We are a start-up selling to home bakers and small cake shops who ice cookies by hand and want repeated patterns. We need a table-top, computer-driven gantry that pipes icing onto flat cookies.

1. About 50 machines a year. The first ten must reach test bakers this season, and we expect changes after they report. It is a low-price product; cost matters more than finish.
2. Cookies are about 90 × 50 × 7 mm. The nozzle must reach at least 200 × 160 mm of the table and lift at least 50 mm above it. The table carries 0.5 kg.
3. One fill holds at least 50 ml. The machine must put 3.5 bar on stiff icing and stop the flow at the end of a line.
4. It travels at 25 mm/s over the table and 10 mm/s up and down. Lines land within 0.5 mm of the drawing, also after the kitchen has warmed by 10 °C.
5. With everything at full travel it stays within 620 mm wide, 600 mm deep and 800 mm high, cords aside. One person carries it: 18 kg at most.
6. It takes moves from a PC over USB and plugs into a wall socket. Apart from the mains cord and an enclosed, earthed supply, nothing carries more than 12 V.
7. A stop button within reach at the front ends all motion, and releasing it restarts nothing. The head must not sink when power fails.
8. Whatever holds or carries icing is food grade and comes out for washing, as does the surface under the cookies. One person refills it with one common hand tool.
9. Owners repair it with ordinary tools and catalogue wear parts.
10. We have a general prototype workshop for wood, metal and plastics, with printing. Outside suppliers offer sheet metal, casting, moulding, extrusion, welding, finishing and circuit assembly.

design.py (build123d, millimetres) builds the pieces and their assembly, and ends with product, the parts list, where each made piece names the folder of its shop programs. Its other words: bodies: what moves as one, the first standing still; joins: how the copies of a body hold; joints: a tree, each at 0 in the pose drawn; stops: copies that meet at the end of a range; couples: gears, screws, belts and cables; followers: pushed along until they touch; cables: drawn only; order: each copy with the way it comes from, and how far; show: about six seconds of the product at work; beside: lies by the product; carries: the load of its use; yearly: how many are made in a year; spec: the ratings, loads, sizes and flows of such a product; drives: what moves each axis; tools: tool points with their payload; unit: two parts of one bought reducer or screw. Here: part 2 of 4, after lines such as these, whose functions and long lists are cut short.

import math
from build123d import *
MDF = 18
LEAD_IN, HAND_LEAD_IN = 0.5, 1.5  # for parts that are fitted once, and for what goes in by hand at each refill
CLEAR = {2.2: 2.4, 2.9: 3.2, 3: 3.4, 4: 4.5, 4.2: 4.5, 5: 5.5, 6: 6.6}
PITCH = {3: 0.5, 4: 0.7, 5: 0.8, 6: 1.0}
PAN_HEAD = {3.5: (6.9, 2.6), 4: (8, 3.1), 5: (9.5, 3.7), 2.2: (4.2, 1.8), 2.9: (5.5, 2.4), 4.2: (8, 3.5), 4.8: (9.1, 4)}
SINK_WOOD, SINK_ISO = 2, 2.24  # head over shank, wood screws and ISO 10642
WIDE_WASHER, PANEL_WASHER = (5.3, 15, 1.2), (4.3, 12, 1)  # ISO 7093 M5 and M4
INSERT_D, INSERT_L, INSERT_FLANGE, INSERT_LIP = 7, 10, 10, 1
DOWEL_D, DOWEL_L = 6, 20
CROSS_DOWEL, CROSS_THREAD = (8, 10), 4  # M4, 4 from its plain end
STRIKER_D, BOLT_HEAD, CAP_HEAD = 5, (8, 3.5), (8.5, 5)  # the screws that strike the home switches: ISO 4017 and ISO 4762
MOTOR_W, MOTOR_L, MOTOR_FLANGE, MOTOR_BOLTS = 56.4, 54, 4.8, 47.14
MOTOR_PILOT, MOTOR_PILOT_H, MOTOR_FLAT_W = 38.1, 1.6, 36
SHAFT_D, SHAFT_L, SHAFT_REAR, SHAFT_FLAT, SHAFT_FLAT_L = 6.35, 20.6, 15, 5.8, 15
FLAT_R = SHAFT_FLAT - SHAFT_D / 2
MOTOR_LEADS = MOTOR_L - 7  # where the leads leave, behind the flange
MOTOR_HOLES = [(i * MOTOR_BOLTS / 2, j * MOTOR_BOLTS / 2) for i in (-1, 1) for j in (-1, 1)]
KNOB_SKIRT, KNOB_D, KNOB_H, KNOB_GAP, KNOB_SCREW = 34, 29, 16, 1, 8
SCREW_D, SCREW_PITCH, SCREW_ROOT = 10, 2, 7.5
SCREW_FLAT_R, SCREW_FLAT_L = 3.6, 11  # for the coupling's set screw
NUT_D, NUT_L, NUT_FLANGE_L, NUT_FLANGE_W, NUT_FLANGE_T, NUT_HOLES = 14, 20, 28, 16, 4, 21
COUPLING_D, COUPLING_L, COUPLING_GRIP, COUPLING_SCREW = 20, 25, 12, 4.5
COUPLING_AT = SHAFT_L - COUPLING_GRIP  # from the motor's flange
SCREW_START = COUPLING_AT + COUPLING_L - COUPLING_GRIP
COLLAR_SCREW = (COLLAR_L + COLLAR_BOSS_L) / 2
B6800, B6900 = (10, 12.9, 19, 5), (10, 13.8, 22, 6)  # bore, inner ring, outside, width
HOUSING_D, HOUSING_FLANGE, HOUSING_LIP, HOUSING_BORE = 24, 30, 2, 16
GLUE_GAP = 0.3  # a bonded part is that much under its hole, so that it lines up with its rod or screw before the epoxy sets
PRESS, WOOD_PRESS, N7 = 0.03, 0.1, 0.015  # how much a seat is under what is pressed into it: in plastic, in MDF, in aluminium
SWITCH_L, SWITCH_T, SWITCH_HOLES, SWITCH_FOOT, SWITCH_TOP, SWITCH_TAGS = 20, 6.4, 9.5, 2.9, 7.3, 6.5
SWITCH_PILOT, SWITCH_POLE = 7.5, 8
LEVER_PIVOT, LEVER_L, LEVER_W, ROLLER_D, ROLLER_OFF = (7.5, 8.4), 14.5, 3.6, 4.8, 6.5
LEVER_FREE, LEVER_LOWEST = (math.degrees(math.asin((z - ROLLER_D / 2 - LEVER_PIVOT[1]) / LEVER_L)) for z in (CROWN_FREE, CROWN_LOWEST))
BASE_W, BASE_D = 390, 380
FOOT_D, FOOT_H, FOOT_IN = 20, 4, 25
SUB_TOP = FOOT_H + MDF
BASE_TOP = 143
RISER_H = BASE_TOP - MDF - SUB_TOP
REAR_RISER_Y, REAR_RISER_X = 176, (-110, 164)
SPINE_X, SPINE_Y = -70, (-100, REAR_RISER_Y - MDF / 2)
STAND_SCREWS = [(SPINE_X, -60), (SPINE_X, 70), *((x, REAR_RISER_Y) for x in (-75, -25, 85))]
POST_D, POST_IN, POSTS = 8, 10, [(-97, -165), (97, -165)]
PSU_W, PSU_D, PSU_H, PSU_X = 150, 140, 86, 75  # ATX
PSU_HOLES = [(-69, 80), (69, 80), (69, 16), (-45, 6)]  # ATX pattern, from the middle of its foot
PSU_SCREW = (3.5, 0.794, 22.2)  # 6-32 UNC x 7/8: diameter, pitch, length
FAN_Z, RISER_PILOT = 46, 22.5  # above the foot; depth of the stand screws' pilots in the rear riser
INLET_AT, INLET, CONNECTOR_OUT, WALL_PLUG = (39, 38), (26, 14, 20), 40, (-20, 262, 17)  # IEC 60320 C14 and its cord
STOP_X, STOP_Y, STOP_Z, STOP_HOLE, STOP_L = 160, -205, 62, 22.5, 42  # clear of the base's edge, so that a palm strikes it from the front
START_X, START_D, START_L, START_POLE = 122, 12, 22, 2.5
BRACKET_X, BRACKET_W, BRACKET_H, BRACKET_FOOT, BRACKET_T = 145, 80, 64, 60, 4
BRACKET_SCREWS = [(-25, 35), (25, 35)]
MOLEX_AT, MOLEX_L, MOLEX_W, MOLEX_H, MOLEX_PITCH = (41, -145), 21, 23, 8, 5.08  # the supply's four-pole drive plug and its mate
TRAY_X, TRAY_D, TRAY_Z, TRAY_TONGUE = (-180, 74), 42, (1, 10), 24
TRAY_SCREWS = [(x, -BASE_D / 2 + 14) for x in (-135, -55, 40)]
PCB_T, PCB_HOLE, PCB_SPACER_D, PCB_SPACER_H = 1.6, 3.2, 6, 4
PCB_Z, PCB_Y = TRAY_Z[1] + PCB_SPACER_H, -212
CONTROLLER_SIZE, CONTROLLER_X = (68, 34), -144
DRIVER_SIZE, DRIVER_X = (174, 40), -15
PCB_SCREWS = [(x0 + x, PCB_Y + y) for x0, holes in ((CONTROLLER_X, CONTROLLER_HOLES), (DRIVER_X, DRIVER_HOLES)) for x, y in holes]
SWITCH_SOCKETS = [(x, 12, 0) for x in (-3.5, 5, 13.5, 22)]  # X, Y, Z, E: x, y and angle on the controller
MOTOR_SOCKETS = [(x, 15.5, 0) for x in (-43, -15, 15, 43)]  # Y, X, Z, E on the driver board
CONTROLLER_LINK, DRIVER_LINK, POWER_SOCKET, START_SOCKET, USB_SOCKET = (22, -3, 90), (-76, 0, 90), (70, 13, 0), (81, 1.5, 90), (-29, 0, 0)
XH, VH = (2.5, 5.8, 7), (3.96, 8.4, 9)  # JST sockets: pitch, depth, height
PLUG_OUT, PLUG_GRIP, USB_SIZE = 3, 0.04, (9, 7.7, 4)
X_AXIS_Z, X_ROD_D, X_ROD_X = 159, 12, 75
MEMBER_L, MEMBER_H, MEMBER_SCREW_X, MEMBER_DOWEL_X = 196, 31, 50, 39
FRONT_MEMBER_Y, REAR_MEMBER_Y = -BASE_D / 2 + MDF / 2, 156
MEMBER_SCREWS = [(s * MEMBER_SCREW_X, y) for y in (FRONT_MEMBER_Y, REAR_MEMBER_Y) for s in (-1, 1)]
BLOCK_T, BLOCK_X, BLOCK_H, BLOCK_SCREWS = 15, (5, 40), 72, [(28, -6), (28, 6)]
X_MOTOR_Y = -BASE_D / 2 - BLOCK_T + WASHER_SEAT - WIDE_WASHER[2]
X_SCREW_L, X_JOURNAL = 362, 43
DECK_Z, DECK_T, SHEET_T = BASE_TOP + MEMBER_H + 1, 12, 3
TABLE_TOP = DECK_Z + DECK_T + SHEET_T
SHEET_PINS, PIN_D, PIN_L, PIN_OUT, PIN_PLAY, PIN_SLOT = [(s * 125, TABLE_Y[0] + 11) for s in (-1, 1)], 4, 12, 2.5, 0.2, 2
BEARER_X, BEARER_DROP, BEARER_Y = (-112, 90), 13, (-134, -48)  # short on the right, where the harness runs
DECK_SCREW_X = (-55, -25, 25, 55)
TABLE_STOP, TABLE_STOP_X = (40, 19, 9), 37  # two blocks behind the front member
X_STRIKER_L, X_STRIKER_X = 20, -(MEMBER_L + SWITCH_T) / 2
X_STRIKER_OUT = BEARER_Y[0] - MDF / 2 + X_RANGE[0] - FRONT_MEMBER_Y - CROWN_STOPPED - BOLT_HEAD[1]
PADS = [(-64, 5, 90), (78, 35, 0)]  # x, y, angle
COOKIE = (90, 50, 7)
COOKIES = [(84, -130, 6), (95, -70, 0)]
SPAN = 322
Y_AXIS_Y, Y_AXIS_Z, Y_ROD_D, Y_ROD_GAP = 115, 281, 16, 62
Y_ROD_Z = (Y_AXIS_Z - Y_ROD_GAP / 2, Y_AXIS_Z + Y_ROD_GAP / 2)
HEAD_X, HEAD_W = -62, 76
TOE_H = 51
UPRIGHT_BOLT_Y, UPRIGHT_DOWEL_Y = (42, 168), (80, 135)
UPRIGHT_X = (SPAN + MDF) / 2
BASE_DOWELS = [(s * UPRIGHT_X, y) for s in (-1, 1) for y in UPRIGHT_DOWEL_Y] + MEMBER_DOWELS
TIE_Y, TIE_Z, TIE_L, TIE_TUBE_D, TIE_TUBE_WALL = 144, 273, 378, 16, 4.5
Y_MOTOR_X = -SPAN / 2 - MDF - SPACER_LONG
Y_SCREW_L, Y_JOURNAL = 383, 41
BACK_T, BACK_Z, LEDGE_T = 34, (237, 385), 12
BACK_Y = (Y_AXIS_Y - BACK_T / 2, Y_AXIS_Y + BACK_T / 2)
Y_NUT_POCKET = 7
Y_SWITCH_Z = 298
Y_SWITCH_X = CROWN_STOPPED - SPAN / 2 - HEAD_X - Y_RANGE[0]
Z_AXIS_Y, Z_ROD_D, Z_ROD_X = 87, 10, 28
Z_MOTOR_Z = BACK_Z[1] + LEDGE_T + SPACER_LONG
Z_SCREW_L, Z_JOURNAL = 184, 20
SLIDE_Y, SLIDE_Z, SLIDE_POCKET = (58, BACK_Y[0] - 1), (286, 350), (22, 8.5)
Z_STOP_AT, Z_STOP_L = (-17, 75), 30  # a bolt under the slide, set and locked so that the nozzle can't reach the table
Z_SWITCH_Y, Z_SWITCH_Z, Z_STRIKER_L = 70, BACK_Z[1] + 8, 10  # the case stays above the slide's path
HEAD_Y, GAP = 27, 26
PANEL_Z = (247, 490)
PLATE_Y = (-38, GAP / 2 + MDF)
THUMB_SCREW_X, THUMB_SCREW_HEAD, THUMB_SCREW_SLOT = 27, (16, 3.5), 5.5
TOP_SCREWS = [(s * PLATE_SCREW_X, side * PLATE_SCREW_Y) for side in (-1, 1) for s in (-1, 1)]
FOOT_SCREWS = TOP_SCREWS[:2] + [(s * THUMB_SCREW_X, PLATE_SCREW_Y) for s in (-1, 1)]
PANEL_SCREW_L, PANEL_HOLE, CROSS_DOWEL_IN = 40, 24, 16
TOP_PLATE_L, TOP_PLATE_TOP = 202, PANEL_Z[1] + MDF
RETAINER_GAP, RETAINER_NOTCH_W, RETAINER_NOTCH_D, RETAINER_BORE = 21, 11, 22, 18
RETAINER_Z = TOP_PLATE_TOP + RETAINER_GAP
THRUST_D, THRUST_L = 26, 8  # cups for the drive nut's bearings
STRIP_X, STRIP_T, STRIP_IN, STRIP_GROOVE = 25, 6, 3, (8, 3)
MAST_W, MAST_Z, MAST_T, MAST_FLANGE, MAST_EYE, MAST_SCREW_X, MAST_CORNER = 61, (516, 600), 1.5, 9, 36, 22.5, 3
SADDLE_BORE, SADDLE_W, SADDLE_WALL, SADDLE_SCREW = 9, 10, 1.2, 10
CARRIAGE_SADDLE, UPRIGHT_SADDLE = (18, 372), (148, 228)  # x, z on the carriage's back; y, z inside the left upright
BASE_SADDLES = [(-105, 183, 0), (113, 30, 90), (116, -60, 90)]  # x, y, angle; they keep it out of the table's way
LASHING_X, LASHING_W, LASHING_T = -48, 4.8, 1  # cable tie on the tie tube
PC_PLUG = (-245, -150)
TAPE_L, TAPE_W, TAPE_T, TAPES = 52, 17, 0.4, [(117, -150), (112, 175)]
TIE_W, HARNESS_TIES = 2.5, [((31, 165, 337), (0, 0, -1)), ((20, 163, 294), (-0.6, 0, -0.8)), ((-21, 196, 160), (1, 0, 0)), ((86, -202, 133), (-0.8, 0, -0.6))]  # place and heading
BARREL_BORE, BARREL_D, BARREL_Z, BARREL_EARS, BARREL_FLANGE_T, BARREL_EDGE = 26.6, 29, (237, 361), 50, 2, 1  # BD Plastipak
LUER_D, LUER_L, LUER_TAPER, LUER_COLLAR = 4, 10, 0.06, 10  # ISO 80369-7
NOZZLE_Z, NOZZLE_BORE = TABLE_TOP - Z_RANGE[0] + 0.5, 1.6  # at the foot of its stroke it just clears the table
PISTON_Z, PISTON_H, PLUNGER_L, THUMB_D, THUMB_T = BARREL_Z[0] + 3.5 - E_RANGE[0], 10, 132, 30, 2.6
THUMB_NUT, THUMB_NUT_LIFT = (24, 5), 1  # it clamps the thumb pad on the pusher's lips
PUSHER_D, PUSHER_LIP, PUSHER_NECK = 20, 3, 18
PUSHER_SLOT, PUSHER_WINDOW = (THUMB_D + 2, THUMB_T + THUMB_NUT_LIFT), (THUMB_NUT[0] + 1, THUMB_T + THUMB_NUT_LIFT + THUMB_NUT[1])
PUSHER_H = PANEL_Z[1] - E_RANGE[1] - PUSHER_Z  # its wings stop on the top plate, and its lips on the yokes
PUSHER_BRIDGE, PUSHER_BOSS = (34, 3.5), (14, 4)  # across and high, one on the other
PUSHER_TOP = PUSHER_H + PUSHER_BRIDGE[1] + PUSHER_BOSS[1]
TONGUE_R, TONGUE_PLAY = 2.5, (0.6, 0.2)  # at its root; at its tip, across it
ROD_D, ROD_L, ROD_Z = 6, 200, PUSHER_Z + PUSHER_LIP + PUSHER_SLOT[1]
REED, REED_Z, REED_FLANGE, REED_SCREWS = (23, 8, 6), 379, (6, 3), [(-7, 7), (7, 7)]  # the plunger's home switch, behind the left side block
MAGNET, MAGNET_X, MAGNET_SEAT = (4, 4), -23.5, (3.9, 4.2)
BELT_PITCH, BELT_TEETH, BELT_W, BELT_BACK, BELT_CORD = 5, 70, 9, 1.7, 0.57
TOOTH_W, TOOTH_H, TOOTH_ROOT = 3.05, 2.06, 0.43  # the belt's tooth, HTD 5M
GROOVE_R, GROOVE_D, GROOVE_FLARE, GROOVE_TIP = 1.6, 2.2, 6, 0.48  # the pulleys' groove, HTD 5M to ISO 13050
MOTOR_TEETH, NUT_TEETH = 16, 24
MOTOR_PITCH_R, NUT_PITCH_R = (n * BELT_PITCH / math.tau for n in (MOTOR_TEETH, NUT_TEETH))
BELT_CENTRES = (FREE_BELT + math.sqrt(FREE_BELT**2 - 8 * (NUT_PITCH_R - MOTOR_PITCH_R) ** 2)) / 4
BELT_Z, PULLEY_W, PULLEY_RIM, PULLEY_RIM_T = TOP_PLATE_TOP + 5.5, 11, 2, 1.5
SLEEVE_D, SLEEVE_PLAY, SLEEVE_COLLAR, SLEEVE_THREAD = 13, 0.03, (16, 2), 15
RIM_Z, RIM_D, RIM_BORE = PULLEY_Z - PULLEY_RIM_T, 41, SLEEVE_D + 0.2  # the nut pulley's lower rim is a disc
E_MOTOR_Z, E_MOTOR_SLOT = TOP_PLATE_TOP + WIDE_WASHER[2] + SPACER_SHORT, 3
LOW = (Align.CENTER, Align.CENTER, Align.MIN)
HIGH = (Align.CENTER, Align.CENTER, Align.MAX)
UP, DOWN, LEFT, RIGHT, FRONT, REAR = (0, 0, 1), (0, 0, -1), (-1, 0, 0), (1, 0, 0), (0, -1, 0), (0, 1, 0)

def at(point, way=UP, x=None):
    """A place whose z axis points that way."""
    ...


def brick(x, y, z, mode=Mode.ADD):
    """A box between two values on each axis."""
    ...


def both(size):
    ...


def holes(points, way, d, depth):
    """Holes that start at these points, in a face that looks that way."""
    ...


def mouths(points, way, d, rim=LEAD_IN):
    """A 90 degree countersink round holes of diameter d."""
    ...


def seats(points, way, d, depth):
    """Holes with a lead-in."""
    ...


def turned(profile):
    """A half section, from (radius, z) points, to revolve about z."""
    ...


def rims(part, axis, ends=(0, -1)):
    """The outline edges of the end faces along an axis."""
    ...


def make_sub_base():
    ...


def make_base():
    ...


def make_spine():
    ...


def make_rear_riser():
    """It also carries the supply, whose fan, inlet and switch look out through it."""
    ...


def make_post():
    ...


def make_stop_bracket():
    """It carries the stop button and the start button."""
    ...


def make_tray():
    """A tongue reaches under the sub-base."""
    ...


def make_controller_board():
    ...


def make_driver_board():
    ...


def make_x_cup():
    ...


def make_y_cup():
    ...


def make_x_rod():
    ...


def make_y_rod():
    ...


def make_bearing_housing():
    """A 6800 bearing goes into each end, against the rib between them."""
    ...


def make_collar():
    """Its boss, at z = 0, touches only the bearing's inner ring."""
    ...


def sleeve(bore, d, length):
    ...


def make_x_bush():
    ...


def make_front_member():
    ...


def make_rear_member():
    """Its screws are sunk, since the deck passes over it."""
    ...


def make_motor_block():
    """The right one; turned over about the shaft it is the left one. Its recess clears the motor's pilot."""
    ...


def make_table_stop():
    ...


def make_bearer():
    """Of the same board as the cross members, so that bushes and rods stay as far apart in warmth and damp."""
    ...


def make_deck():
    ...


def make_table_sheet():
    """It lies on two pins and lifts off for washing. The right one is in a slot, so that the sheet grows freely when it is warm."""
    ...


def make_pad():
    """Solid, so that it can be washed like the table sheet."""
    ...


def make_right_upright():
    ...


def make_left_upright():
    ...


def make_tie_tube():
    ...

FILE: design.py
def make_pusher():
    """Its tongues keep the rod from turning. A thumb nut on the rod's end, in its window, clamps the syringe's thumb pad on the lips of its T-slot."""
    (wide, high), bridge = PUSHER_SLOT, PUSHER_H + PUSHER_BRIDGE[1]
    with BuildPart() as pusher:
        with BuildSketch() as outline:
            Rectangle(2 * (STRIP_X - TONGUE_R), PUSHER_D)
            Rectangle(2 * (STRIP_X + STRIP_GROOVE[1] - TONGUE_PLAY[0]), STRIP_GROOVE[0] - TONGUE_PLAY[1])
            fillet(outline.vertices().sort_by_distance((0, 0, 0))[:4], TONGUE_R)
        extrude(amount=PUSHER_H)
        with BuildSketch(Plane.XY.offset(PUSHER_H)):
            Circle(PUSHER_BRIDGE[0] / 2)
            Rectangle(HEAD_W, PUSHER_D, mode=Mode.INTERSECT)
        extrude(amount=PUSHER_BRIDGE[1])
        with Locations((0, 0, bridge)):
            Cylinder(PUSHER_BOSS[0] / 2, PUSHER_BOSS[1], align=LOW)
        brick(both(PUSHER_NECK), both(PUSHER_D), (0, PUSHER_LIP), Mode.SUBTRACT)
        for across, up in (PUSHER_SLOT, PUSHER_WINDOW):
            brick(both(across), both(PUSHER_D), (PUSHER_LIP, PUSHER_LIP + up), Mode.SUBTRACT)
        with BuildSketch(Plane.XZ.offset(PUSHER_D / 2)):
            with Locations((0, PUSHER_LIP + high / 2)):
                SlotCenterToCenter(wide - high, high + 2 * HAND_LEAD_IN)
        extrude(amount=-HAND_LEAD_IN, taper=45, mode=Mode.SUBTRACT)
        holes([(0, 0, PUSHER_TOP)], UP, ROD_D, PUSHER_TOP)
        holes([(MAGNET_X, 0, PUSHER_H)], UP, *MAGNET_SEAT)
    return pusher.part


def make_thrust_cup():
    """Its rim, at z = 0, lies flush with the plate; its floor touches only the bearing's outer ring."""
    r, seat, bore, width, c = (THRUST_D - GLUE_GAP) / 2, (B6900[2] - N7) / 2, RETAINER_BORE / 2, B6900[3], LEAD_IN
    with BuildPart() as socket:
        revolve(turned([(bore, -THRUST_L), (r - c, -THRUST_L), (r, c - THRUST_L), (r, 0), (seat + c, 0), (seat, -c), (seat, -width), (bore, -width)]), Axis.Z)
    return socket.part


def make_drive_nut():
    """z = 0 is the face of the lower bearing. Rim and pulley stand on the collar, and the pulley's set screw turns the nut."""
    journal, width, r, c = B6900[0] / 2, B6900[3], (SLEEVE_D - SLEEVE_PLAY) / 2, LEAD_IN
    top, seat, collar = RETAINER_GAP + width, RIM_Z - TOP_PLATE_TOP, SLEEVE_COLLAR[0] / 2
    lower = [(0, -width), (journal - c, -width), (journal, c - width), (journal, 0), (r, 0), (r, seat - SLEEVE_COLLAR[1]), (collar, seat - SLEEVE_COLLAR[1])]
    upper = [(collar, seat), (r, seat), (r, RETAINER_GAP - c), (r - c, RETAINER_GAP), (journal, RETAINER_GAP), (journal, top - c), (journal - c, top), (0, top)]
    with BuildPart() as nut:
        revolve(turned(lower + upper), Axis.Z)
        holes([(0, 0, top)], UP, ROD_D, top + width)
        holes([(0, 0, -width)], DOWN, CLEAR[6], top + width - SLEEVE_THREAD)
    return nut.part


def groove():
    """A pulley's groove, which opens toward +x; the origin is the centre of its round root."""
    with BuildSketch() as gap:
        with BuildLine():
            flare = math.radians(GROOVE_FLARE)
            x, y = -GROOVE_R * math.sin(flare), GROOVE_R * math.cos(flare)
            ThreePointArc((x, y), (-GROOVE_R, 0), (x, -y))
            far, spread = x + GROOVE_D, y + GROOVE_D * math.tan(flare)
            Polyline((x, -y), (far, -spread), (far, spread), (x, y))
        make_face()
    return gap.sketch


def pulley(teeth, bore, rim_z):
    """HTD 5M, with one rim; z = 0 is the lower end of the teeth."""
    tip, gap = teeth * BELT_PITCH / math.tau - BELT_CORD, groove()
    with BuildPart() as wheel:
        with BuildSketch() as section:
            Circle(tip)
            with PolarLocations(tip - GROOVE_D + GROOVE_R, teeth):
                add(gap, mode=Mode.SUBTRACT)
            fillet([corner for corner in section.vertices() if math.hypot(corner.X, corner.Y) > tip - 0.01], GROOVE_TIP)
        extrude(amount=PULLEY_W)
        with Locations((0, 0, rim_z)):
            Cylinder(tip + PULLEY_RIM, PULLEY_RIM_T, align=LOW)
        Hole(bore / 2)
    return wheel.part


def make_nut_pulley():
    with BuildPart() as wheel:
        add(pulley(NUT_TEETH, SLEEVE_D, PULLEY_W))
        mouths([(0, 0, 0)], DOWN, SLEEVE_D)
        holes([(NUT_PITCH_R, 0, PULLEY_W / 2)], RIGHT, 3, NUT_PITCH_R)  # set screw in a tooth gap
    return wheel.part


def make_pulley_rim():
    """Shut in under the nut's pulley, it keeps the belt from sinking."""
    return sleeve(RIM_BORE, RIM_D, PULLEY_RIM_T)


def make_motor_pulley():
    with BuildPart() as wheel:
        add(pulley(MOTOR_TEETH, SHAFT_D, -PULLEY_RIM_T))
        mouths([(0, 0, PULLEY_W)], UP, SHAFT_D)
        holes([(MOTOR_PITCH_R, 0, PULLEY_W / 2)], RIGHT, 3, MOTOR_PITCH_R)  # set screw in a tooth gap
    return wheel.part


def make_mast():
    """A channel that holds the head's leads above the belt; y = 0 is its face, z = 0 the middle of its eye."""
    low, high = (z - RETAINER_Z - MDF / 2 for z in MAST_Z)
    with BuildPart() as mast:
        with BuildSketch(Plane.XY.offset(low)) as section:
            Rectangle(MAST_W, MAST_FLANGE, align=(Align.CENTER, Align.MIN))
            fillet(section.vertices().group_by(Axis.Y)[0], 2 * MAST_T)
            with Locations((0, MAST_T + MAST_W / 2)):
                RectangleRounded(MAST_W - 2 * MAST_T, MAST_W, MAST_T, mode=Mode.SUBTRACT)
        extrude(amount=high - low)
        fillet(mast.edges().filter_by(Axis.X).group_by(Axis.Y)[-1], MAST_CORNER)
        holes([(0, 0, 0)], FRONT, MAST_EYE, MAST_T)
        holes([(s * MAST_SCREW_X, 0, 0) for s in (-1, 1)], FRONT, CLEAR[2.9], MAST_T)
    return mast.part


# ---------------------------------------------------------------- bought parts


def cross_recess(z, d):
    with Locations((0, 0, z)):
        for angle in (0, 90):
            Box(d, d / 4.5, d / 2.5, rotation=(0, 0, angle), align=HIGH, mode=Mode.SUBTRACT)


def pan_screw(d, length):
    """Machine screws end flat; tapping screws have a point."""
    (across, high), r = PAN_HEAD[d], d / 2
    tip, point = (r - 0.12 * d, 0.12 * d) if d in (*PITCH, PSU_SCREW[0]) else (0.1 * d, 0.8 * d)
    with BuildPart() as screw:
        revolve(turned([(0, -length), (tip, -length), (r, point - length), (r, 0), (across / 2, 0), (across / 2, high), (0, high)]), Axis.Z)
        fillet(screw.edges().group_by(Axis.Z)[-1], 0.55 * high)
        cross_recess(high, across / 2)
    return screw.part


def wood_screw(d, length):
    with BuildPart() as screw:
        revolve(turned([(0, -length), (0.04 * d, -length), (d / 2, 1.2 * d - length), (d / 2, -d / 2), (d, 0), (0, 0)]), Axis.Z)
        cross_recess(0, d)
    return screw.part


def socket_screw(d, length, head=SINK_ISO):
    """ISO 10642, or with head = 1 the ISO 4026 set screw."""
    r, c, rim = d / 2, 0.12 * d, (head - 1) * d / 2
    with BuildPart() as screw:
        revolve(turned([(0, -length), (r - c, -length), (r, c - length), *[(r, -rim)] * (rim > 0), (r + rim, 0), (0, 0)]), Axis.Z)
        with BuildSketch():
            RegularPolygon(d * (0.3 if rim else 0.25), 6, major_radius=False)
        extrude(amount=-0.45 * d, mode=Mode.SUBTRACT)
    return screw.part


def hex_nut(d, flats, high):
    with BuildPart() as nut:
        with BuildSketch():
            RegularPolygon(flats / 2, 6, major_radius=False)
        extrude(amount=high)
        revolve(turned([(d / 2, 0), (flats / 2, 0), (0.6 * flats, 0.06 * flats), (0.6 * flats, high - 0.06 * flats), (flats / 2, high), (d / 2, high)]), Axis.Z, mode=Mode.INTERSECT)
    return nut.part


def plain_rod(d, z0, z1):
    with BuildPart() as bar:
        with Locations((0, 0, z0)):
            Cylinder(d / 2, z1 - z0, align=LOW)
        chamfer(bar.edges().filter_by(GeomType.CIRCLE), d / 10)
    return bar.part


def hex_bolt(d, length):
    flats, high = BOLT_HEAD
    with BuildPart() as bolt:
        add(hex_nut(d, flats, high))
        add(plain_rod(d, -length, 1))
        Cylinder(d / 2, high, align=LOW)
    return bolt.part


def cap_screw(d, length):
    across, high = CAP_HEAD
    with BuildPart() as screw:
        Cylinder(across / 2, high, align=LOW)
        chamfer(screw.edges().group_by(Axis.Z)[-1], 0.4)
        add(plain_rod(d, -length, 1))
        with BuildSketch(Plane.XY.offset(high)):
            RegularPolygon(0.4 * d, 6, major_radius=False)
        extrude(amount=-d / 2, mode=Mode.SUBTRACT)
    return screw.part


def knurled_disc(d, high, edge):
    with BuildPart() as disc:
        with BuildSketch():
            Circle(d / 2)
            with PolarLocations(d / 2, round(1.5 * d)):
                Rectangle(0.6, 0.6, rotation=45, mode=Mode.SUBTRACT)
        extrude(amount=high)
        revolve(turned([(0, 0), (d / 2 - edge, 0), (d / 2 + 0.1, edge + 0.1), (d / 2 + 0.1, high - edge - 0.1), (d / 2 - edge, high), (0, high)]), Axis.Z, mode=Mode.INTERSECT)
    return disc.part


def make_thumb_screw():
    with BuildPart() as screw:
        add(knurled_disc(*THUMB_SCREW_HEAD, LEAD_IN))
        add(plain_rod(4, -PANEL_SCREW_L, 1))
    return screw.part


def make_thumb_nut():
    with BuildPart() as nut:
        add(knurled_disc(*THUMB_NUT, 1))
        Hole(ROD_D / 2)
    return nut.part


def make_cross_dowel():
    """Its thread runs along x; the slot lines it up."""
    with BuildPart() as dowel:
        add(plain_rod(CROSS_DOWEL[0], 0, CROSS_DOWEL[1]))
        holes([(CROSS_DOWEL[0] / 2, 0, CROSS_THREAD)], RIGHT, 4, CROSS_DOWEL[0])
        brick(both(CROSS_DOWEL[0]), both(1), (CROSS_DOWEL[1] - 1.2, CROSS_DOWEL[1]), Mode.SUBTRACT)
    return dowel.part


def make_insert():
    with BuildPart() as insert:
        Cylinder(INSERT_D / 2, INSERT_L, align=HIGH)
        Cylinder(INSERT_FLANGE / 2, INSERT_LIP, align=LOW)
        Hole(2.5)
    return insert.part


def rubber_foot(d, high):
    with BuildPart() as foot:
        Cone(0.42 * d, d / 2, high, align=HIGH)
    return foot.part


def rings(bearing):
    bore, inner, outside, width = bearing
    return sleeve(bore, inner, width), sleeve(inner + 0.1, outside, width)


def make_motor():
    """The flange's face is z = 0 and the shaft points to +z; the leads leave toward +y."""
    notch = (MOTOR_W - MOTOR_FLAT_W) / 2
    with BuildPart() as motor:
        with BuildSketch():
            RectangleRounded(MOTOR_W, MOTOR_W, 4)
        extrude(amount=-MOTOR_FLANGE)
        with BuildSketch() as section:
            Rectangle(MOTOR_W, MOTOR_W)
            with GridLocations(MOTOR_W, MOTOR_W, 2, 2):
                RectangleRounded(2 * notch, 2 * notch, 5, mode=Mode.SUBTRACT)
        extrude(amount=-MOTOR_L)
        chamfer(rims(motor, Axis.Z, (0,)), 1)
        for z in (-12, 12 - MOTOR_L):  # seams between the end bells and the stack
            with BuildSketch(Plane.XY.offset(z)):
                Rectangle(MOTOR_W + 2, MOTOR_W + 2)
                Rectangle(MOTOR_W - 0.8, MOTOR_W - 0.8, mode=Mode.SUBTRACT)
            extrude(amount=0.3, both=True, mode=Mode.SUBTRACT)
        Cylinder(MOTOR_PILOT / 2, MOTOR_PILOT_H, align=LOW)
        brick(both(9), (MOTOR_W / 2 - 1, MOTOR_W / 2 + 2), (-MOTOR_LEADS - 3, -MOTOR_LEADS + 3))
        holes([(i * 23, j * 13, -MOTOR_L) for i in (-1, 1) for j in (-1, 1)], DOWN, 5, 1.5)
        holes([(x, y, 0) for x, y in MOTOR_HOLES], UP, 5.1, MOTOR_FLANGE)
        holes([(0, 0, MOTOR_PILOT_H)], UP, SHAFT_D + 0.1, MOTOR_L + MOTOR_PILOT_H)
        holes([(0, 0, -8)], UP, 34.2, MOTOR_L - 16)
    return motor.part


def make_rotor():
    """Both ends have a flat toward +x."""
    rear = -MOTOR_L - SHAFT_REAR
    with BuildPart() as rotor:
        add(plain_rod(SHAFT_D, rear, SHAFT_L))
        with Locations((0, 0, -8.1)):
            Cylinder(17, MOTOR_L - 16.2, align=HIGH)
        brick((FLAT_R, SHAFT_D), both(SHAFT_D), (SHAFT_L - SHAFT_FLAT_L, SHAFT_L), Mode.SUBTRACT)
        brick((FLAT_R, SHAFT_D), both(SHAFT_D), (rear, -MOTOR_L - 2), Mode.SUBTRACT)
    return rotor.part


def make_knob():
    with BuildPart() as knob:
        with BuildSketch():
            Circle(KNOB_D / 2)
            with PolarLocations(KNOB_D / 2 + 8.6, 7):
                Circle(10, mode=Mode.SUBTRACT)
        extrude(amount=KNOB_H)
        revolve(turned([(0, 0), (KNOB_D, 0), (KNOB_D / 2, KNOB_H - 2), (KNOB_D / 2 - 3, KNOB_H), (0, KNOB_H)]), Axis.Z, mode=Mode.INTERSECT)
        revolve(turned([(0, 0), (KNOB_SKIRT / 2, 0), (KNOB_SKIRT / 2, 2), (KNOB_D / 2, 5), (0, 5)]), Axis.Z)
        holes([(0, 0, 0)], DOWN, SHAFT_D, SHAFT_REAR - KNOB_GAP)
        holes([(KNOB_D / 2, 0, KNOB_SCREW)], RIGHT, 4, KNOB_D / 2)
    return knob.part


def make_coupling():
    """The motor's shaft enters at z = 0."""
    with BuildPart() as coupling:
        add(plain_rod(COUPLING_D, 0, COUPLING_L) + Pos(0, 0, 0.5) * Cylinder(COUPLING_D / 2, COUPLING_L - 1, align=LOW))
        seats([(0, 0, 0)], DOWN, SHAFT_D, COUPLING_L)
        seats([(0, 0, COUPLING_L)], UP, SCREW_D, COUPLING_GRIP)
        holes([(COUPLING_D / 2, 0, z) for z in (COUPLING_SCREW, COUPLING_L - COUPLING_SCREW)], RIGHT, 4, COUPLING_D / 2)
        for k in (-1.5, -0.5, 0.5, 1.5):  # the helical cut
            with Locations((0, 0, COUPLING_L / 2 + 2 * k)):
                add(sleeve(COUPLING_D - 5, COUPLING_D + 1, 0.5), mode=Mode.SUBTRACT)
    return coupling.part


def lead_screw(length, journal):
    """The thread runs out at the driven end, z = 0, where the nut goes on."""
    r, root, flank = SCREW_D / 2, SCREW_ROOT / 2, (SCREW_D - SCREW_ROOT) / 2 * math.tan(math.radians(15))
    gap, profile = 0.63 * SCREW_PITCH, [(0, 0), (root, 0), (r, flank)]
    for k in range(int((length - journal) / SCREW_PITCH)):
        z = flank + (k + 1) * SCREW_PITCH - gap
        profile += [(r, z), (root, z + flank), (root, z + gap - flank), (r, z + gap)]
    with BuildPart() as screw:
        revolve(turned(profile + [(r, length - LEAD_IN), (r - LEAD_IN, length), (0, length)]), Axis.Z)
        brick((SCREW_FLAT_R, SCREW_D), both(SCREW_D), (0, SCREW_FLAT_L), Mode.SUBTRACT)
    return screw.part


def make_lead_nut():
    """The flange stands on z = 0."""
    with BuildPart() as nut:
        with BuildSketch():
            SlotOverall(NUT_FLANGE_L, NUT_FLANGE_W)
        extrude(amount=NUT_FLANGE_T)
        Cylinder(NUT_D / 2, NUT_L - NUT_FLANGE_T, align=HIGH)
        Hole(SCREW_D / 2 + 0.03)
        holes([(x, 0, 0) for x in both(NUT_HOLES)], DOWN, CLEAR[2.9], NUT_FLANGE_T)
    return nut.part


def make_belt():
    """Round the nut's pulley at the origin and the motor's on +x; a tooth lies at the far side of each."""
    lean = math.asin((NUT_PITCH_R - MOTOR_PITCH_R) / BELT_CENTRES)
    first, run = MOTOR_PITCH_R * (math.pi / 2 - lean), BELT_CENTRES * math.cos(lean)

    def tooth(s):
        if s < first:
            x, r, angle, along = BELT_CENTRES, MOTOR_PITCH_R, s / MOTOR_PITCH_R, 0
        else:
            x, r, angle, along = BELT_CENTRES, MOTOR_PITCH_R, math.pi / 2 - lean, s - first
        if along > run:
            x, r, angle, along = 0, NUT_PITCH_R, angle + (along - run) / NUT_PITCH_R, 0
        return x, math.degrees(angle), r - BELT_CORD, along

    def loop(grow, mode):
        a, b, nx, ny = NUT_PITCH_R + grow, MOTOR_PITCH_R + grow, math.sin(lean), math.cos(lean)
        with BuildLine() as line:
            big = ThreePointArc((a * nx, a * ny), (-a, 0), (a * nx, -a * ny))
            small = ThreePointArc((BELT_CENTRES + b * nx, -b * ny), (BELT_CENTRES + b, 0), (BELT_CENTRES + b * nx, b * ny))
            Line(big @ 1, small @ 0)
            Line(small @ 1, big @ 0)
        make_face(line.edges(), mode=mode)

    half = [tooth(k * BELT_PITCH) for k in range(BELT_TEETH // 2 + 1)]
    places = [Pos(x, 0) * Rot(0, 0, s * angle) * Pos(r, s * along) for s, some in ((1, half), (-1, half[1:-1])) for x, angle, r, along in some]
    with BuildSketch() as cog:  # it points to -x from the belt's land
        with Locations((-TOOTH_H, 0)):
            SlotOverall(TOOTH_H + TOOTH_W, TOOTH_W, align=(Align.MIN, Align.CENTER))
        Rectangle(TOOTH_W, BELT_PITCH, align=(Align.MIN, Align.CENTER), mode=Mode.SUBTRACT)
        Rectangle(BELT_BACK / 2, TOOTH_W + 3 * TOOTH_ROOT, align=(Align.MIN, Align.CENTER))
        fillet(cog.vertices().sort_by_distance((0, 0, 0)).filter_by(lambda corner: abs(corner.X) < 0.01)[:2], TOOTH_ROOT)
    with BuildPart() as belt:
        with BuildSketch():
            loop(BELT_BACK - BELT_CORD, Mode.ADD)
            loop(-BELT_CORD, Mode.SUBTRACT)
            with Locations(places):
                add(cog.sketch)
        extrude(amount=BELT_W)
    return belt.part


def make_barrel():
    """z = 0 is the shoulder."""
    length, r, bore, root = BARREL_Z[1] - BARREL_Z[0], BARREL_D / 2, BARREL_BORE / 2, (LUER_D + LUER_TAPER * LUER_L) / 2
    luer = [(1.2, -LUER_L), (LUER_D / 2, -LUER_L), (root, 0), (LUER_COLLAR / 2 - 1, 0), (LUER_COLLAR / 2 - 1, 2 - LUER_L), (LUER_COLLAR / 2, 2 - LUER_L), (LUER_COLLAR / 2, 0)]
    with BuildPart() as barrel:
        with BuildSketch(Plane.XY.offset(length)):
            SlotOverall(BARREL_EARS, 20)
            Circle(r + 1.5)
            Circle(bore, mode=Mode.SUBTRACT)
        extrude(amount=-BARREL_FLANGE_T)
        revolve(turned(luer + [(r - BARREL_EDGE, 0), (r, BARREL_EDGE), (r, length), (bore, length), (bore, 2.5), (1.2, 1.5)]), Axis.Z)
    return barrel.part


def make_piston():
    r = BARREL_BORE / 2
    with BuildPart() as piston:
        revolve(turned([(0, -1), (r, 0), (r, 2.5), (r - 1, 3.5), (r - 1, PISTON_H - 3.5), (r, PISTON_H - 2.5), (r, PISTON_H), (0, PISTON_H)]), Axis.Z)
    return piston.part


def make_plunger():
    """z = 0 is the piston's face."""
    wide, neck = BARREL_BORE - 1, PLUNGER_L - 10
    with BuildPart() as plunger:
        with Locations((0, 0, PISTON_H)):
            Cylinder(wide / 2, 2, align=LOW)
            for angle in (45, -45):
                Box(wide - 0.4, 1.6, neck - PISTON_H, rotation=(0, 0, angle), align=LOW)
                Box(PUSHER_NECK - 2, 1.6, PLUNGER_L - PISTON_H - 1, rotation=(0, 0, angle), align=LOW)
        with Locations((0, 0, PLUNGER_L)):
            Cylinder(THUMB_D / 2, THUMB_T, align=HIGH)
    return plunger.part


def make_nozzle():
    """A short Luer nozzle; z = 0 is its mouth."""
    luer, seat = BARREL_Z[0] - LUER_L - NOZZLE_Z, LUER_L - 2.5
    with BuildPart() as nozzle:
        revolve(turned([(NOZZLE_BORE / 2, 0), (NOZZLE_BORE / 2 + 0.4, 0), (3, luer), (3.2, luer + seat), ((LUER_D + LUER_TAPER * seat) / 2, luer + seat), (LUER_D / 2, luer)]), Axis.Z)
    return nozzle.part


def make_switch():
    """It is screwed to a face at y = 0, and its lever is on +z."""
    pivot_x, pivot_z = LEVER_PIVOT
    with BuildPart() as switch:
        brick(both(SWITCH_L), (0, SWITCH_T), (-SWITCH_FOOT, SWITCH_TOP))
        for x in (-SWITCH_POLE, 0, SWITCH_POLE):
            brick((x - 0.3, x + 0.3), (SWITCH_T / 2 - 1.5, SWITCH_T / 2 + 1.5), (-SWITCH_TAGS, -SWITCH_FOOT))
        for y in (0, SWITCH_T - 1.2):
            brick((pivot_x - 1.5, pivot_x + 1.5), (y, y + 1.2), (SWITCH_TOP, pivot_z + 1.2))
        holes([(pivot_x, 0, pivot_z)], FRONT, 1.1, SWITCH_T)
        holes([(x, 0, 0) for x in both(SWITCH_HOLES)], FRONT, CLEAR[2.2], SWITCH_T)
    return switch.part


def make_switch_lever():
    """As it stands free on its switch."""
    with BuildPart() as lever:
        with BuildSketch(Plane.XZ.offset(-SWITCH_T / 2)):
            with Locations(Pos(*LEVER_PIVOT) * Rot(0, 0, 180 - LEVER_FREE)):
                Rectangle(LEVER_L, 0.4, align=(Align.MIN, Align.CENTER))
                with Locations((LEVER_L, 0)):
                    Circle(ROLLER_D / 2)
        extrude(amount=LEVER_W / 2, both=True)
        with Locations(at((LEVER_PIVOT[0], 0.2, LEVER_PIVOT[1]), REAR)):
            Cylinder(0.5, SWITCH_T - 0.4, align=LOW)
    return lever.part


def make_reed_switch():
    """It is screwed to a face at z = 0, and its leads leave toward +x."""
    (long, wide, high), (flange, thick) = REED, REED_FLANGE
    with BuildPart() as reed:
        Box(long, wide, high, align=LOW)
        fillet(reed.edges().filter_by(Axis.X).group_by(Axis.Z)[-1], 2)
        brick(both(long), (wide / 2, wide / 2 + flange), (0, thick))
        holes([(x, y, 0) for x, y in REED_SCREWS], DOWN, CLEAR[2.2], thick)
    return reed.part


def make_supply():
    """The face with the fan and the mains inlet is y = 0."""
    with BuildPart() as supply:
        brick(both(PSU_W), (-PSU_D, 0), (0, PSU_H))
        fillet(supply.edges().filter_by(Axis.Y), 2)
        holes([(x, 0, z) for x, z in PSU_HOLES], REAR, PSU_SCREW[0], 6)
        holes([(-25, 0, FAN_Z)], REAR, 60, 2)
        with Locations((INLET_AT[0], 0, INLET_AT[1])):
            Box(*INLET, align=(Align.CENTER, Align.MAX, Align.CENTER), mode=Mode.SUBTRACT)
        for k in range(-4, 5):
            brick((10 * k - 2, 10 * k + 2), (-PSU_D, 1.5 - PSU_D), (42, 78), Mode.SUBTRACT)
    return supply.part


def make_cord_connector():
    """IEC 60320 C13; y = 0 is the supply's face."""
    with BuildPart() as connector:
        brick(both(INLET[0] + PLUG_GRIP), (-INLET[1], CONNECTOR_OUT), both(INLET[2]))
        chamfer(connector.edges().filter_by(Axis.Y).group_by(Axis.Z)[-1], 4)
        fillet(connector.edges().group_by(Axis.Y)[-1], 2)
    return connector.part


def make_wall_plug():
    """An earthed mains plug that lies on the table; its cord leaves at z = 0."""
    r = WALL_PLUG[2]
    with BuildPart() as plug:
        revolve(turned([(0, 0), (6, 0), (8, 16), (r, 26), (r, 44), (0, 44)]), Axis.Z)
        with Locations([(x, 0, 44) for x in both(19)]):
            Cylinder(2.4, 19, align=LOW)
    return plug.part


def make_stop_switch():
    """The panel's face is z = 0."""
    with BuildPart() as switch:
        revolve(turned([(0, 8), (14.5, 8), (14.5, 0), (11, 0), (11, -14), (10, -14), (10, 6 - STOP_L), (0, 6 - STOP_L)]), Axis.Z)
        for x in (-5, 5):
            brick((x - 0.4, x + 0.4), both(5), (-STOP_L, 6 - STOP_L))
    return switch.part


def make_stop_knob():
    with BuildPart() as knob:
        revolve(turned([(0, 8), (10, 8), (10, 15), (20, 17), (20, 26), (0, 26)]), Axis.Z)
        fillet(knob.edges().group_by(Axis.Z)[-1], 6)
    return knob.part


def make_start_switch():
    r = START_D / 2
    with BuildPart() as switch:
        revolve(turned([(0, 5), (4.5, 5), (4.5, 2), (7, 2), (8, 0), (r, 0), (r, -12), (r - 1, -12), (r - 1, 5 - START_L), (0, 5 - START_L)]), Axis.Z)
        fillet(switch.edges().group_by(Axis.Z)[-1], 1.5)
        for x in (-START_POLE, START_POLE):
            brick((x - 0.3, x + 0.3), both(2.8), (-START_L, 5 - START_L))
    return switch.part


def molex_socket_and_plug():
    """They meet at x = 0, and the plug is on +x."""
    nose = (-MOLEX_L / 2, 0), both(MOLEX_W - 2), (1, MOLEX_H - 1)
    with BuildPart() as plug:
        brick((0, MOLEX_L), both(MOLEX_W), (0, MOLEX_H))
        chamfer(plug.edges().filter_by(Axis.X).group_by(Axis.Z)[-1], 1.5)
        brick(*nose)
    with BuildPart() as socket:
        brick((-MOLEX_L, 0), both(MOLEX_W), (0, MOLEX_H))
        brick(nose[0], both(MOLEX_W - 2 - PLUG_GRIP), nose[2], Mode.SUBTRACT)
    return socket.part, plug.part


def make_clip():
    """It sticks on z = 0; the leads pass along x."""
    with BuildPart() as clip:
        brick(both(8), both(16), (0, 10))
        fillet(clip.edges().filter_by(Axis.X).group_by(Axis.Z)[-1], 3)
        holes([(4, 0, 5)], RIGHT, 4.5, 8)
    return clip.part


def make_saddle():
    """A P-clip on the face z = 0; the cables pass along x, and its screw stands on -y."""
    r = SADDLE_BORE / 2 + SADDLE_WALL
    with BuildPart() as saddle:
        with Locations((0, 0, r)):
            Cylinder(r, SADDLE_W, rotation=(0, 90, 0))
        brick(both(SADDLE_W), (-SADDLE_SCREW - 4, 0), (0, 2 * SADDLE_WALL))
        holes([(SADDLE_W / 2, 0, r)], RIGHT, SADDLE_BORE, SADDLE_W)
        holes([(0, -SADDLE_SCREW, 0)], DOWN, CLEAR[2.9], 2 * SADDLE_WALL)
    return saddle.part


def make_cable_tie():
    """Round the tie tube, whose axis is z, and round the harness on +x."""
    tube, harness = TIE_TUBE_D / 2, SADDLE_BORE / 2
    lean = math.asin((tube - harness) / (tube + harness))
    nx, ny = math.sin(lean), math.cos(lean)
    with BuildPart() as tie:
        with BuildSketch():
            for grow, mode in ((LASHING_T, Mode.ADD), (0, Mode.SUBTRACT)):
                a, b, x = tube + grow, harness + grow, tube + harness
                with BuildLine() as line:
                    big = ThreePointArc((a * nx, a * ny), (-a, 0), (a * nx, -a * ny))
                    small = ThreePointArc((x + b * nx, -b * ny), (x + b, 0), (x + b * nx, b * ny))
                    Line(big @ 1, small @ 0)
                    Line(small @ 1, big @ 0)
                make_face(line.edges(), mode=mode)
            with Locations((tube + 2 * harness + 2.5, 0)):
                Rectangle(4, 5)
        extrude(amount=LASHING_W / 2, both=True)
    return tie.part


def make_harness_tie():
    """Round the harness, whose axis is z."""
    r = SADDLE_BORE / 2
    with BuildPart() as tie:
        with BuildSketch():
            Circle(r + LASHING_T)
            with Locations((r + 2, 0)):
                Rectangle(3, 4)
            Circle(r, mode=Mode.SUBTRACT)
        extrude(amount=TIE_W / 2, both=True)
    return tie.part

def make_tape():
    """It arches over the harness, which runs along y."""
    r = SADDLE_BORE / 2
    with BuildPart() as tape:
        with BuildSketch(Plane.XZ):
            Rectangle(TAPE_L, TAPE_T, align=(Align.CENTER, Align.MIN))
            SlotCenterToCenter(SADDLE_BORE, 2 * (r + TAPE_T), rotation=90)
            SlotCenterToCenter(SADDLE_BORE, 2 * r, rotation=90, mode=Mode.SUBTRACT)
            Rectangle(TAPE_L, TAPE_L, align=(Align.CENTER, Align.MAX), mode=Mode.SUBTRACT)
        extrude(amount=TAPE_W / 2, both=True)
    return tape.part


def socket_and_plug(ways, series):
    """A JST header and its housing, which two ribs key."""
    pitch, deep, high = series
    long = ways * pitch + 2.4
    with BuildPart() as plug:
        brick(both(long - 1.6), both(deep - 1.6), (2, high + PLUG_OUT))
        for x in both(long - 4):
            brick((x - 0.4, x + 0.4), (-deep / 2, 0), (3, high))
    with BuildPart() as socket:
        Box(long, deep, high, align=LOW)
        add(plug.part, mode=Mode.SUBTRACT)
        for side in (-1, 1):
            brick((side * (long - 1.6 - PLUG_GRIP) / 2, side * long / 2), both(deep), (0, high))
    return socket.part, plug.part


def usb_socket_and_plug():
    """Mini-B, with its mouth toward -x."""
    long, wide, high = USB_SIZE
    with BuildPart() as plug:
        brick((-long / 2 - 21, -long / 2 - 1), both(11), (high / 2 - 4, high / 2 + 4))
        fillet(plug.edges().filter_by(Axis.X), 2.5)
        brick((-long / 2 - 1, 1.5), both(6.8), (0.5, high - 0.5))
    with BuildPart() as socket:
        Box(long, wide, high, align=LOW)
        brick((-long / 2, 1.5), both(6.8 - PLUG_GRIP), (0.5, high - 0.5), Mode.SUBTRACT)
    return socket.part, plug.part


def make_pc_plug():
    """USB A, lying on the table."""
    with BuildPart() as plug:
        brick(both(16), (0, 24), (0, 8))
        fillet(plug.edges().filter_by(Axis.Y), 2)
        brick(both(12), (24, 36), (1.75, 6.25))
    return plug.part


def make_cookie():
    with BuildPart() as cookie:
        Box(*COOKIE, align=LOW)
        fillet(cookie.edges().filter_by(Axis.Z), 5)
        fillet(rims(cookie, Axis.Z, (-1,)), 3)
    return cookie.part


SWITCHES = [at((-MEMBER_L / 2, FRONT_MEMBER_Y, X_AXIS_Z), REAR, DOWN), at((HEAD_X + Y_SWITCH_X, BACK_Y[1], Y_SWITCH_Z), LEFT, UP), at((HEAD_X - HEAD_W / 2, Z_SWITCH_Y, Z_SWITCH_Z), DOWN, FRONT)]

if __name__ == "__main__":
    # The places from which pieces are set out. A drive's place is its motor's flange, with z along the shaft and x toward the set screws.
    carriage, head = Pos(HEAD_X, 0, 0), Pos(HEAD_X, HEAD_Y, 0)
    x_drive = at((0, X_MOTOR_Y, X_AXIS_Z), REAR, DOWN)
    y_drive = at((Y_MOTOR_X, Y_AXIS_Y, Y_AXIS_Z), RIGHT, UP)
    z_drive = at((HEAD_X, Z_AXIS_Y, Z_MOTOR_Z), DOWN, LEFT)
    e_drive = at((HEAD_X + BELT_CENTRES, HEAD_Y, E_MOTOR_Z), DOWN, RIGHT)
    drives = [x_drive, y_drive, z_drive, e_drive]
    motors = [drive * Rot(0, 0, angle) for drive, angle in zip(drives, (-90, 180, 0, 90))]
    knobs = [drive * Pos(0, 0, -MOTOR_L - KNOB_GAP) * Rot(180, 0, 0) for drive in drives]
    couplings = [drive * Pos(0, 0, COUPLING_AT) for drive in drives[:3]]
    motor_corners = [[drive * Pos(x, y, 0) for x, y in MOTOR_HOLES] for drive in drives]
    on_flange = Pos(0, 0, -MOTOR_FLANGE) * Rot(180, 0, 0)
    housings = [at((0, REAR_MEMBER_Y - MDF / 2, X_AXIS_Z), FRONT, UP), at((SPAN / 2, Y_AXIS_Y, Y_AXIS_Z), LEFT, FRONT), at((-SPAN / 2, Y_AXIS_Y, Y_AXIS_Z), RIGHT, FRONT)]
    seat_faces = [place * end for place in housings for end in (Pos(0, 0, HOUSING_LIP), Pos(0, 0, -MDF) * Rot(180, 0, 0))][:5]
    seat_faces += [at((HEAD_X, Z_AXIS_Y, BACK_Z[0]), UP, FRONT), at((HEAD_X, Z_AXIS_Y, BACK_Z[1]), DOWN, FRONT)]
    bearings = [face * Pos(0, 0, -B6800[3]) for face in seat_faces]
    collars = seat_faces[:4] + seat_faces[5:]
    nut_bearings = [head * Pos(0, 0, TOP_PLATE_TOP - B6900[3]), head * Pos(0, 0, RETAINER_Z)]
    lead_nuts = [at((0, BEARER_Y[1] - MDF / 2, X_AXIS_Z), FRONT), at((HEAD_X - HEAD_W / 2 + Y_NUT_POCKET, Y_AXIS_Y, Y_AXIS_Z), LEFT, UP), at((HEAD_X, Z_AXIS_Y, SLIDE_Z[0]), DOWN)]
    toes = [Pos(s * UPRIGHT_X, y, BASE_TOP + TOE_H) for s in (-1, 1) for y in UPRIGHT_BOLT_Y]
    tie_ends = [at((s * (SPAN / 2 + MDF), TIE_Y, TIE_Z), (s, 0, 0)) for s in (-1, 1)]
    pads = [Pos(x, y, TABLE_TOP) * Rot(0, 0, angle) for x, y, angle in PADS]
    x_striker = at((X_STRIKER_X, BEARER_Y[0] - MDF / 2, X_AXIS_Z + ROLLER_OFF), FRONT, UP)
    z_stop = carriage * at((*Z_STOP_AT, SLIDE_Z[0]), DOWN)
    reed = head * at((-STRIP_X - STRIP_T, 0, REED_Z), LEFT, UP)
    panel_screws = [head * Pos(x, y, TOP_PLATE_TOP) for x, y in TOP_SCREWS] + [head * at((x, y, PANEL_Z[0] - MDF), DOWN) for x, y in FOOT_SCREWS[:2]]
    rear_riser = Pos(0, REAR_RISER_Y, SUB_TOP)
    stop_bracket, stop, start = Pos(BRACKET_X, STOP_Y, SUB_TOP), at((STOP_X, STOP_Y, STOP_Z), FRONT), at((START_X, STOP_Y, STOP_Z), FRONT)
    mast = head * Pos(0, PLATE_Y[1], RETAINER_Z + MDF / 2)

    controller, driver = (Pos(x, PCB_Y, PCB_Z + PCB_T) for x in (CONTROLLER_X, DRIVER_X))
    saddles = [at((HEAD_X + CARRIAGE_SADDLE[0], BACK_Y[1], CARRIAGE_SADDLE[1]), REAR, DOWN), at((-SPAN / 2, *UPRIGHT_SADDLE), RIGHT, DOWN)]
    saddles += [Pos(x, y, BASE_TOP) * Rot(0, 0, angle) for x, y, angle in BASE_SADDLES]

    def on(board, *sockets):
        return [board * Pos(x, y, 0) * Rot(0, 0, angle) for x, y, angle in sockets]

    def radial(r, z, length):
        """A set screw whose tip is at radius r on +x."""
        return at((r + length, 0, z), RIGHT)

    wood_4x40, wood_4x45, wood_4x30 = wood_screw(4, 40), wood_screw(4, 45), wood_screw(4, 30)
    set_m4x5, set_m4x10 = socket_screw(4, 5, 1), socket_screw(4, 10, 1)
    washer_m5, washer_m6, wide_washer = sleeve(5.3, 10, 1), sleeve(6.4, 12, 1.6), sleeve(*WIDE_WASHER)
    (inner_6800, outer_6800), (inner_6900, outer_6900) = rings(B6800), rings(B6900)
    (socket_2, plug_2), (socket_4, plug_4), (socket_6, plug_6) = (socket_and_plug(ways, XH) for ways in (2, 4, 6))
    (power_socket, power_plug), (usb_socket, usb_plug), (supply_socket, supply_plug) = socket_and_plug(2, VH), usb_socket_and_plug(), molex_socket_and_plug()
    two_way = on(controller, *SWITCH_SOCKETS) + on(driver, START_SOCKET)
    six_way = on(driver, DRIVER_LINK) + on(controller, CONTROLLER_LINK)
    motor, rotor, insert, lead_nut, bearer = make_motor(), make_rotor(), make_insert(), make_lead_nut(), make_bearer()

    def copies(piece, places):
        return [place * piece for place in places]

    assembly = Compound(children=[
        Pos(0, 0, FOOT_H) * make_sub_base(),  # Sub base-1
        *copies(rubber_foot(FOOT_D, FOOT_H), [Pos(i * (BASE_W / 2 - FOOT_IN), j * (BASE_D / 2 - 2 * FOOT_IN), FOOT_H) for i in (-1, 1) for j in (-1, 1)]),  # Foot
        Pos(SPINE_X, 0, SUB_TOP) * make_spine(),  # Spine-1
        rear_riser * make_rear_riser(),  # Rear riser-1
        *copies(make_post(), [Pos(x, y, SUB_TOP + RISER_H / 2) for x, y in POSTS]),  # Post
        Pos(0, 0, BASE_TOP - MDF) * make_base(),  # Base-1
        *copies(wood_4x40, [at((x, y, z), way) for z, way in ((FOOT_H, DOWN), (BASE_TOP, UP)) for x, y in STAND_SCREWS]),  # Stand screw
        rear_riser * Pos(PSU_X, -MDF / 2, 0) * make_supply(),  # Supply-1
        *copies(pan_screw(PSU_SCREW[0], PSU_SCREW[2]), [rear_riser * at((PSU_X + x, MDF / 2, z), REAR) for x, z in PSU_HOLES]),  # Supply screw
        rear_riser * Pos(PSU_X + INLET_AT[0], -MDF / 2, INLET_AT[1]) * make_cord_connector(),  # Cord connector-1
        at(WALL_PLUG, LEFT) * make_wall_plug(),  # Mains plug-1
        stop_bracket * make_stop_bracket(),  # Stop bracket-1
        *copies(pan_screw(4.2, 19), [stop_bracket * Pos(x, y, BRACKET_T) for x, y in BRACKET_SCREWS]),  # Bracket screw
        stop * make_stop_switch(),  # Stop switch-1
        stop * make_stop_knob(),  # Stop knob-1
        stop * Pos(0, 0, -BRACKET_T - 4) * hex_nut(22, 25, 4),  # Stop nut-1
        start * make_start_switch(),  # Start switch-1
        start * Pos(0, 0, -BRACKET_T - 2.5) * hex_nut(START_D, 14, 2.5),  # Start nut-1
        Pos(*MOLEX_AT, SUB_TOP) * supply_socket,  # Supply socket-1
        Pos(*MOLEX_AT, SUB_TOP) * supply_plug,  # Supply plug-1
        Pos() * make_tray(),  # Tray-1
        *copies(wood_screw(3, 16), [at((x, y, TRAY_Z[0]), DOWN) for x, y in TRAY_SCREWS]),  # Tray screw
        Pos(CONTROLLER_X, PCB_Y, PCB_Z) * make_controller_board(),  # Controller board-1
        Pos(DRIVER_X, PCB_Y, PCB_Z) * make_driver_board(),  # Driver board-1
        *copies(sleeve(PCB_HOLE, PCB_SPACER_D, PCB_SPACER_H), [Pos(x, y, TRAY_Z[1]) for x, y in PCB_SCREWS]),  # Board spacer
        *copies(pan_screw(2.9, 13), [Pos(x, y, PCB_Z + PCB_T) for x, y in PCB_SCREWS]),  # Board screw
        *copies(socket_2, two_way),  # Two-way socket
        *copies(plug_2, two_way),  # Two-way plug
        *copies(socket_4, on(driver, *MOTOR_SOCKETS)),  # Four-way socket
        *copies(plug_4, on(driver, *MOTOR_SOCKETS)),  # Four-way plug
        *copies(socket_6, six_way),  # Six-way socket
        *copies(plug_6, six_way),  # Six-way plug
        *copies(power_socket, on(driver, POWER_SOCKET)),  # Power socket
        *copies(power_plug, on(driver, POWER_SOCKET)),  # Power plug
        *copies(usb_socket, on(controller, USB_SOCKET)),  # USB socket
        *copies(usb_plug, on(controller, USB_SOCKET)),  # USB plug
        Pos(*PC_PLUG, 0) * make_pc_plug(),  # PC plug-1
        *copies(make_saddle(), saddles),  # Saddle
        *copies(pan_screw(2.9, 13), [place * Pos(0, -SADDLE_SCREW, 2 * SADDLE_WALL) for place in saddles]),  # Saddle screw
        *copies(make_tape(), [Pos(x, y, BASE_TOP) for x, y in TAPES]),  # Tape
        at((LASHING_X, TIE_Y, TIE_Z), RIGHT) * make_cable_tie(),  # Cable tie-1
        *copies(make_harness_tie(), [at(point, way, REAR) for point, way in HARNESS_TIES]),  # Harness tie

        *copies(motor, motors),  # Motor
        *copies(rotor, drives),  # Rotor
        *copies(make_knob(), knobs),  # Knob
        *copies(set_m4x10, [place * radial(FLAT_R, KNOB_SCREW, 10) for place in knobs]),  # Knob screw
        *copies(make_coupling(), couplings),  # Coupling
        *copies(set_m4x5, [place * end for place in couplings for end in (radial(FLAT_R, COUPLING_SCREW, 5), radial(SCREW_FLAT_R, COUPLING_L - COUPLING_SCREW, 5))]),  # Coupling screw
        x_drive * Pos(0, 0, SCREW_START) * lead_screw(X_SCREW_L, X_JOURNAL),  # X screw-1
        y_drive * Pos(0, 0, SCREW_START) * lead_screw(Y_SCREW_L, Y_JOURNAL),  # Y screw-1
        z_drive * Pos(0, 0, SCREW_START) * lead_screw(Z_SCREW_L, Z_JOURNAL),  # Z screw-1
        lead_nuts[0] * Pos(0, 0, NUT_FLANGE_T) * Rot(180, 0, 0) * lead_nut,  # X nut-1
        lead_nuts[1] * lead_nut,  # Y nut-1
        lead_nuts[2] * lead_nut,  # Z nut-1
        *copies(pan_screw(2.9, 16), [place * Pos(x, 0, NUT_FLANGE_T) for place in lead_nuts for x in both(NUT_HOLES)]),  # Nut screw
        *copies(make_bearing_housing(), housings),  # Bearing housing
        *copies(inner_6800, bearings),  # Screw bearing inner
        *copies(outer_6800, bearings),  # Screw bearing outer
        *copies(make_collar(), collars),  # Collar
        *copies(set_m4x5, [place * radial(SCREW_D / 2, COLLAR_SCREW, 5) for place in collars]),  # Collar screw
        *copies(make_switch(), SWITCHES),  # Home switch
        *copies(make_switch_lever(), SWITCHES),  # Switch lever
        *copies(pan_screw(2.2, 13), [place * at((x, SWITCH_T, 0), REAR) for place in SWITCHES for x in both(SWITCH_HOLES)]),  # Switch screw

        Pos(0, FRONT_MEMBER_Y, X_AXIS_Z) * make_front_member(),  # Front member-1
        Pos(0, REAR_MEMBER_Y, X_AXIS_Z) * make_rear_member(),  # Rear member-1
        *copies(pan_screw(4.2, 45), [Pos(x, y, BASE_TOP + MEMBER_H) for x, y in MEMBER_SCREWS[:2]]),  # Front member screw
        *copies(wood_4x45, [Pos(x, y, BASE_TOP + MEMBER_H) for x, y in MEMBER_SCREWS[2:]]),  # Rear member screw
        *copies(make_x_cup(), [at((s * X_ROD_X, y, X_AXIS_Z), way) for y, way in ((FRONT_MEMBER_Y + MDF / 2, REAR), (REAR_MEMBER_Y - MDF / 2, FRONT)) for s in (-1, 1)]),  # X cup
        *copies(make_x_rod(), [at((s * X_ROD_X, (FRONT_MEMBER_Y + REAR_MEMBER_Y) / 2, X_AXIS_Z), REAR) for s in (-1, 1)]),  # X rod
        *copies(make_motor_block(), [Pos(0, -BASE_D / 2, X_AXIS_Z) * Rot(0, angle, 0) for angle in (0, 180)]),  # Motor block
        *copies(wood_4x30, [at((s * x, -BASE_D / 2 - BLOCK_T, X_AXIS_Z + z), FRONT) for s in (-1, 1) for x, z in BLOCK_SCREWS]),  # Block screw
        *copies(wide_washer, motor_corners[0]),  # X motor washer
        *copies(pan_screw(4.8, 19), [place * on_flange for place in motor_corners[0]]),  # X motor screw
        *copies(bearer, [Pos(0, y, X_AXIS_Z) for y in BEARER_Y]),  # Bearer
        *copies(make_x_bush(), [at((s * X_ROD_X, y - MDF / 2, X_AXIS_Z), FRONT) for y in BEARER_Y for s in (-1, 1)]),  # X bush
        x_striker * insert,  # Striker insert-1
        x_striker * Pos(0, 0, X_STRIKER_OUT) * hex_bolt(STRIKER_D, X_STRIKER_L),  # X striker-1
        x_striker * Pos(0, 0, INSERT_LIP) * hex_nut(5, 8, 2.7),  # Striker nut-1
        *copies(make_table_stop(), [Pos(s * TABLE_STOP_X, FRONT_MEMBER_Y + (MDF + TABLE_STOP[1]) / 2, BASE_TOP) for s in (-1, 1)]),  # Table stop
        Pos(0, 0, DECK_Z) * make_deck(),  # Deck-1
        *copies(wood_4x30, [Pos(x, y, DECK_Z + DECK_T) for y in BEARER_Y for x in DECK_SCREW_X]),  # Deck screw
        Pos(0, 0, TABLE_TOP - SHEET_T) * make_table_sheet(),  # Table sheet-1
        *copies(plain_rod(PIN_D, PIN_OUT - PIN_L, PIN_OUT), [Pos(x, y, DECK_Z + DECK_T) for x, y in SHEET_PINS]),  # Sheet pin
        *copies(make_pad(), pads),  # Pad
        *copies(make_cookie(), [Pos(x, y, TABLE_TOP) * Rot(0, 0, angle) for x, y, angle in COOKIES]),  # Cookie

        Pos(-UPRIGHT_X, 0, BASE_TOP) * make_left_upright(),  # Left upright-1
        Pos(UPRIGHT_X, 0, BASE_TOP) * make_right_upright(),  # Right upright-1
        *copies(plain_rod(DOWEL_D, *both(DOWEL_L)), [Pos(x, y, BASE_TOP) for x, y in BASE_DOWELS]),  # Dowel
        *copies(insert, [toe * at((0, 0, -TOE_H - MDF), DOWN) for toe in toes]),  # Base insert
        *copies(wide_washer, toes),  # Toe washer
        *copies(pan_screw(5, 70), [toe * Pos(0, 0, WIDE_WASHER[2]) for toe in toes]),  # Toe bolt
        *copies(make_y_cup(), [at((s * SPAN / 2, Y_AXIS_Y, z), (-s, 0, 0)) for s in (-1, 1) for z in Y_ROD_Z]),  # Y cup
        *copies(make_y_rod(), [at((0, Y_AXIS_Y, z), RIGHT) for z in Y_ROD_Z]),  # Y rod
        at((-SPAN / 2, TIE_Y, TIE_Z), RIGHT) * make_tie_tube(),  # Tie tube-1
        at((TIE_L / 2, TIE_Y, TIE_Z), RIGHT) * plain_rod(6, -TIE_L, 0),  # Tie rod-1
        *copies(washer_m6, tie_ends),  # Tie washer
        *copies(hex_nut(6, 10, 5.2), [place * Pos(0, 0, 1.6) for place in tie_ends]),  # Tie nut
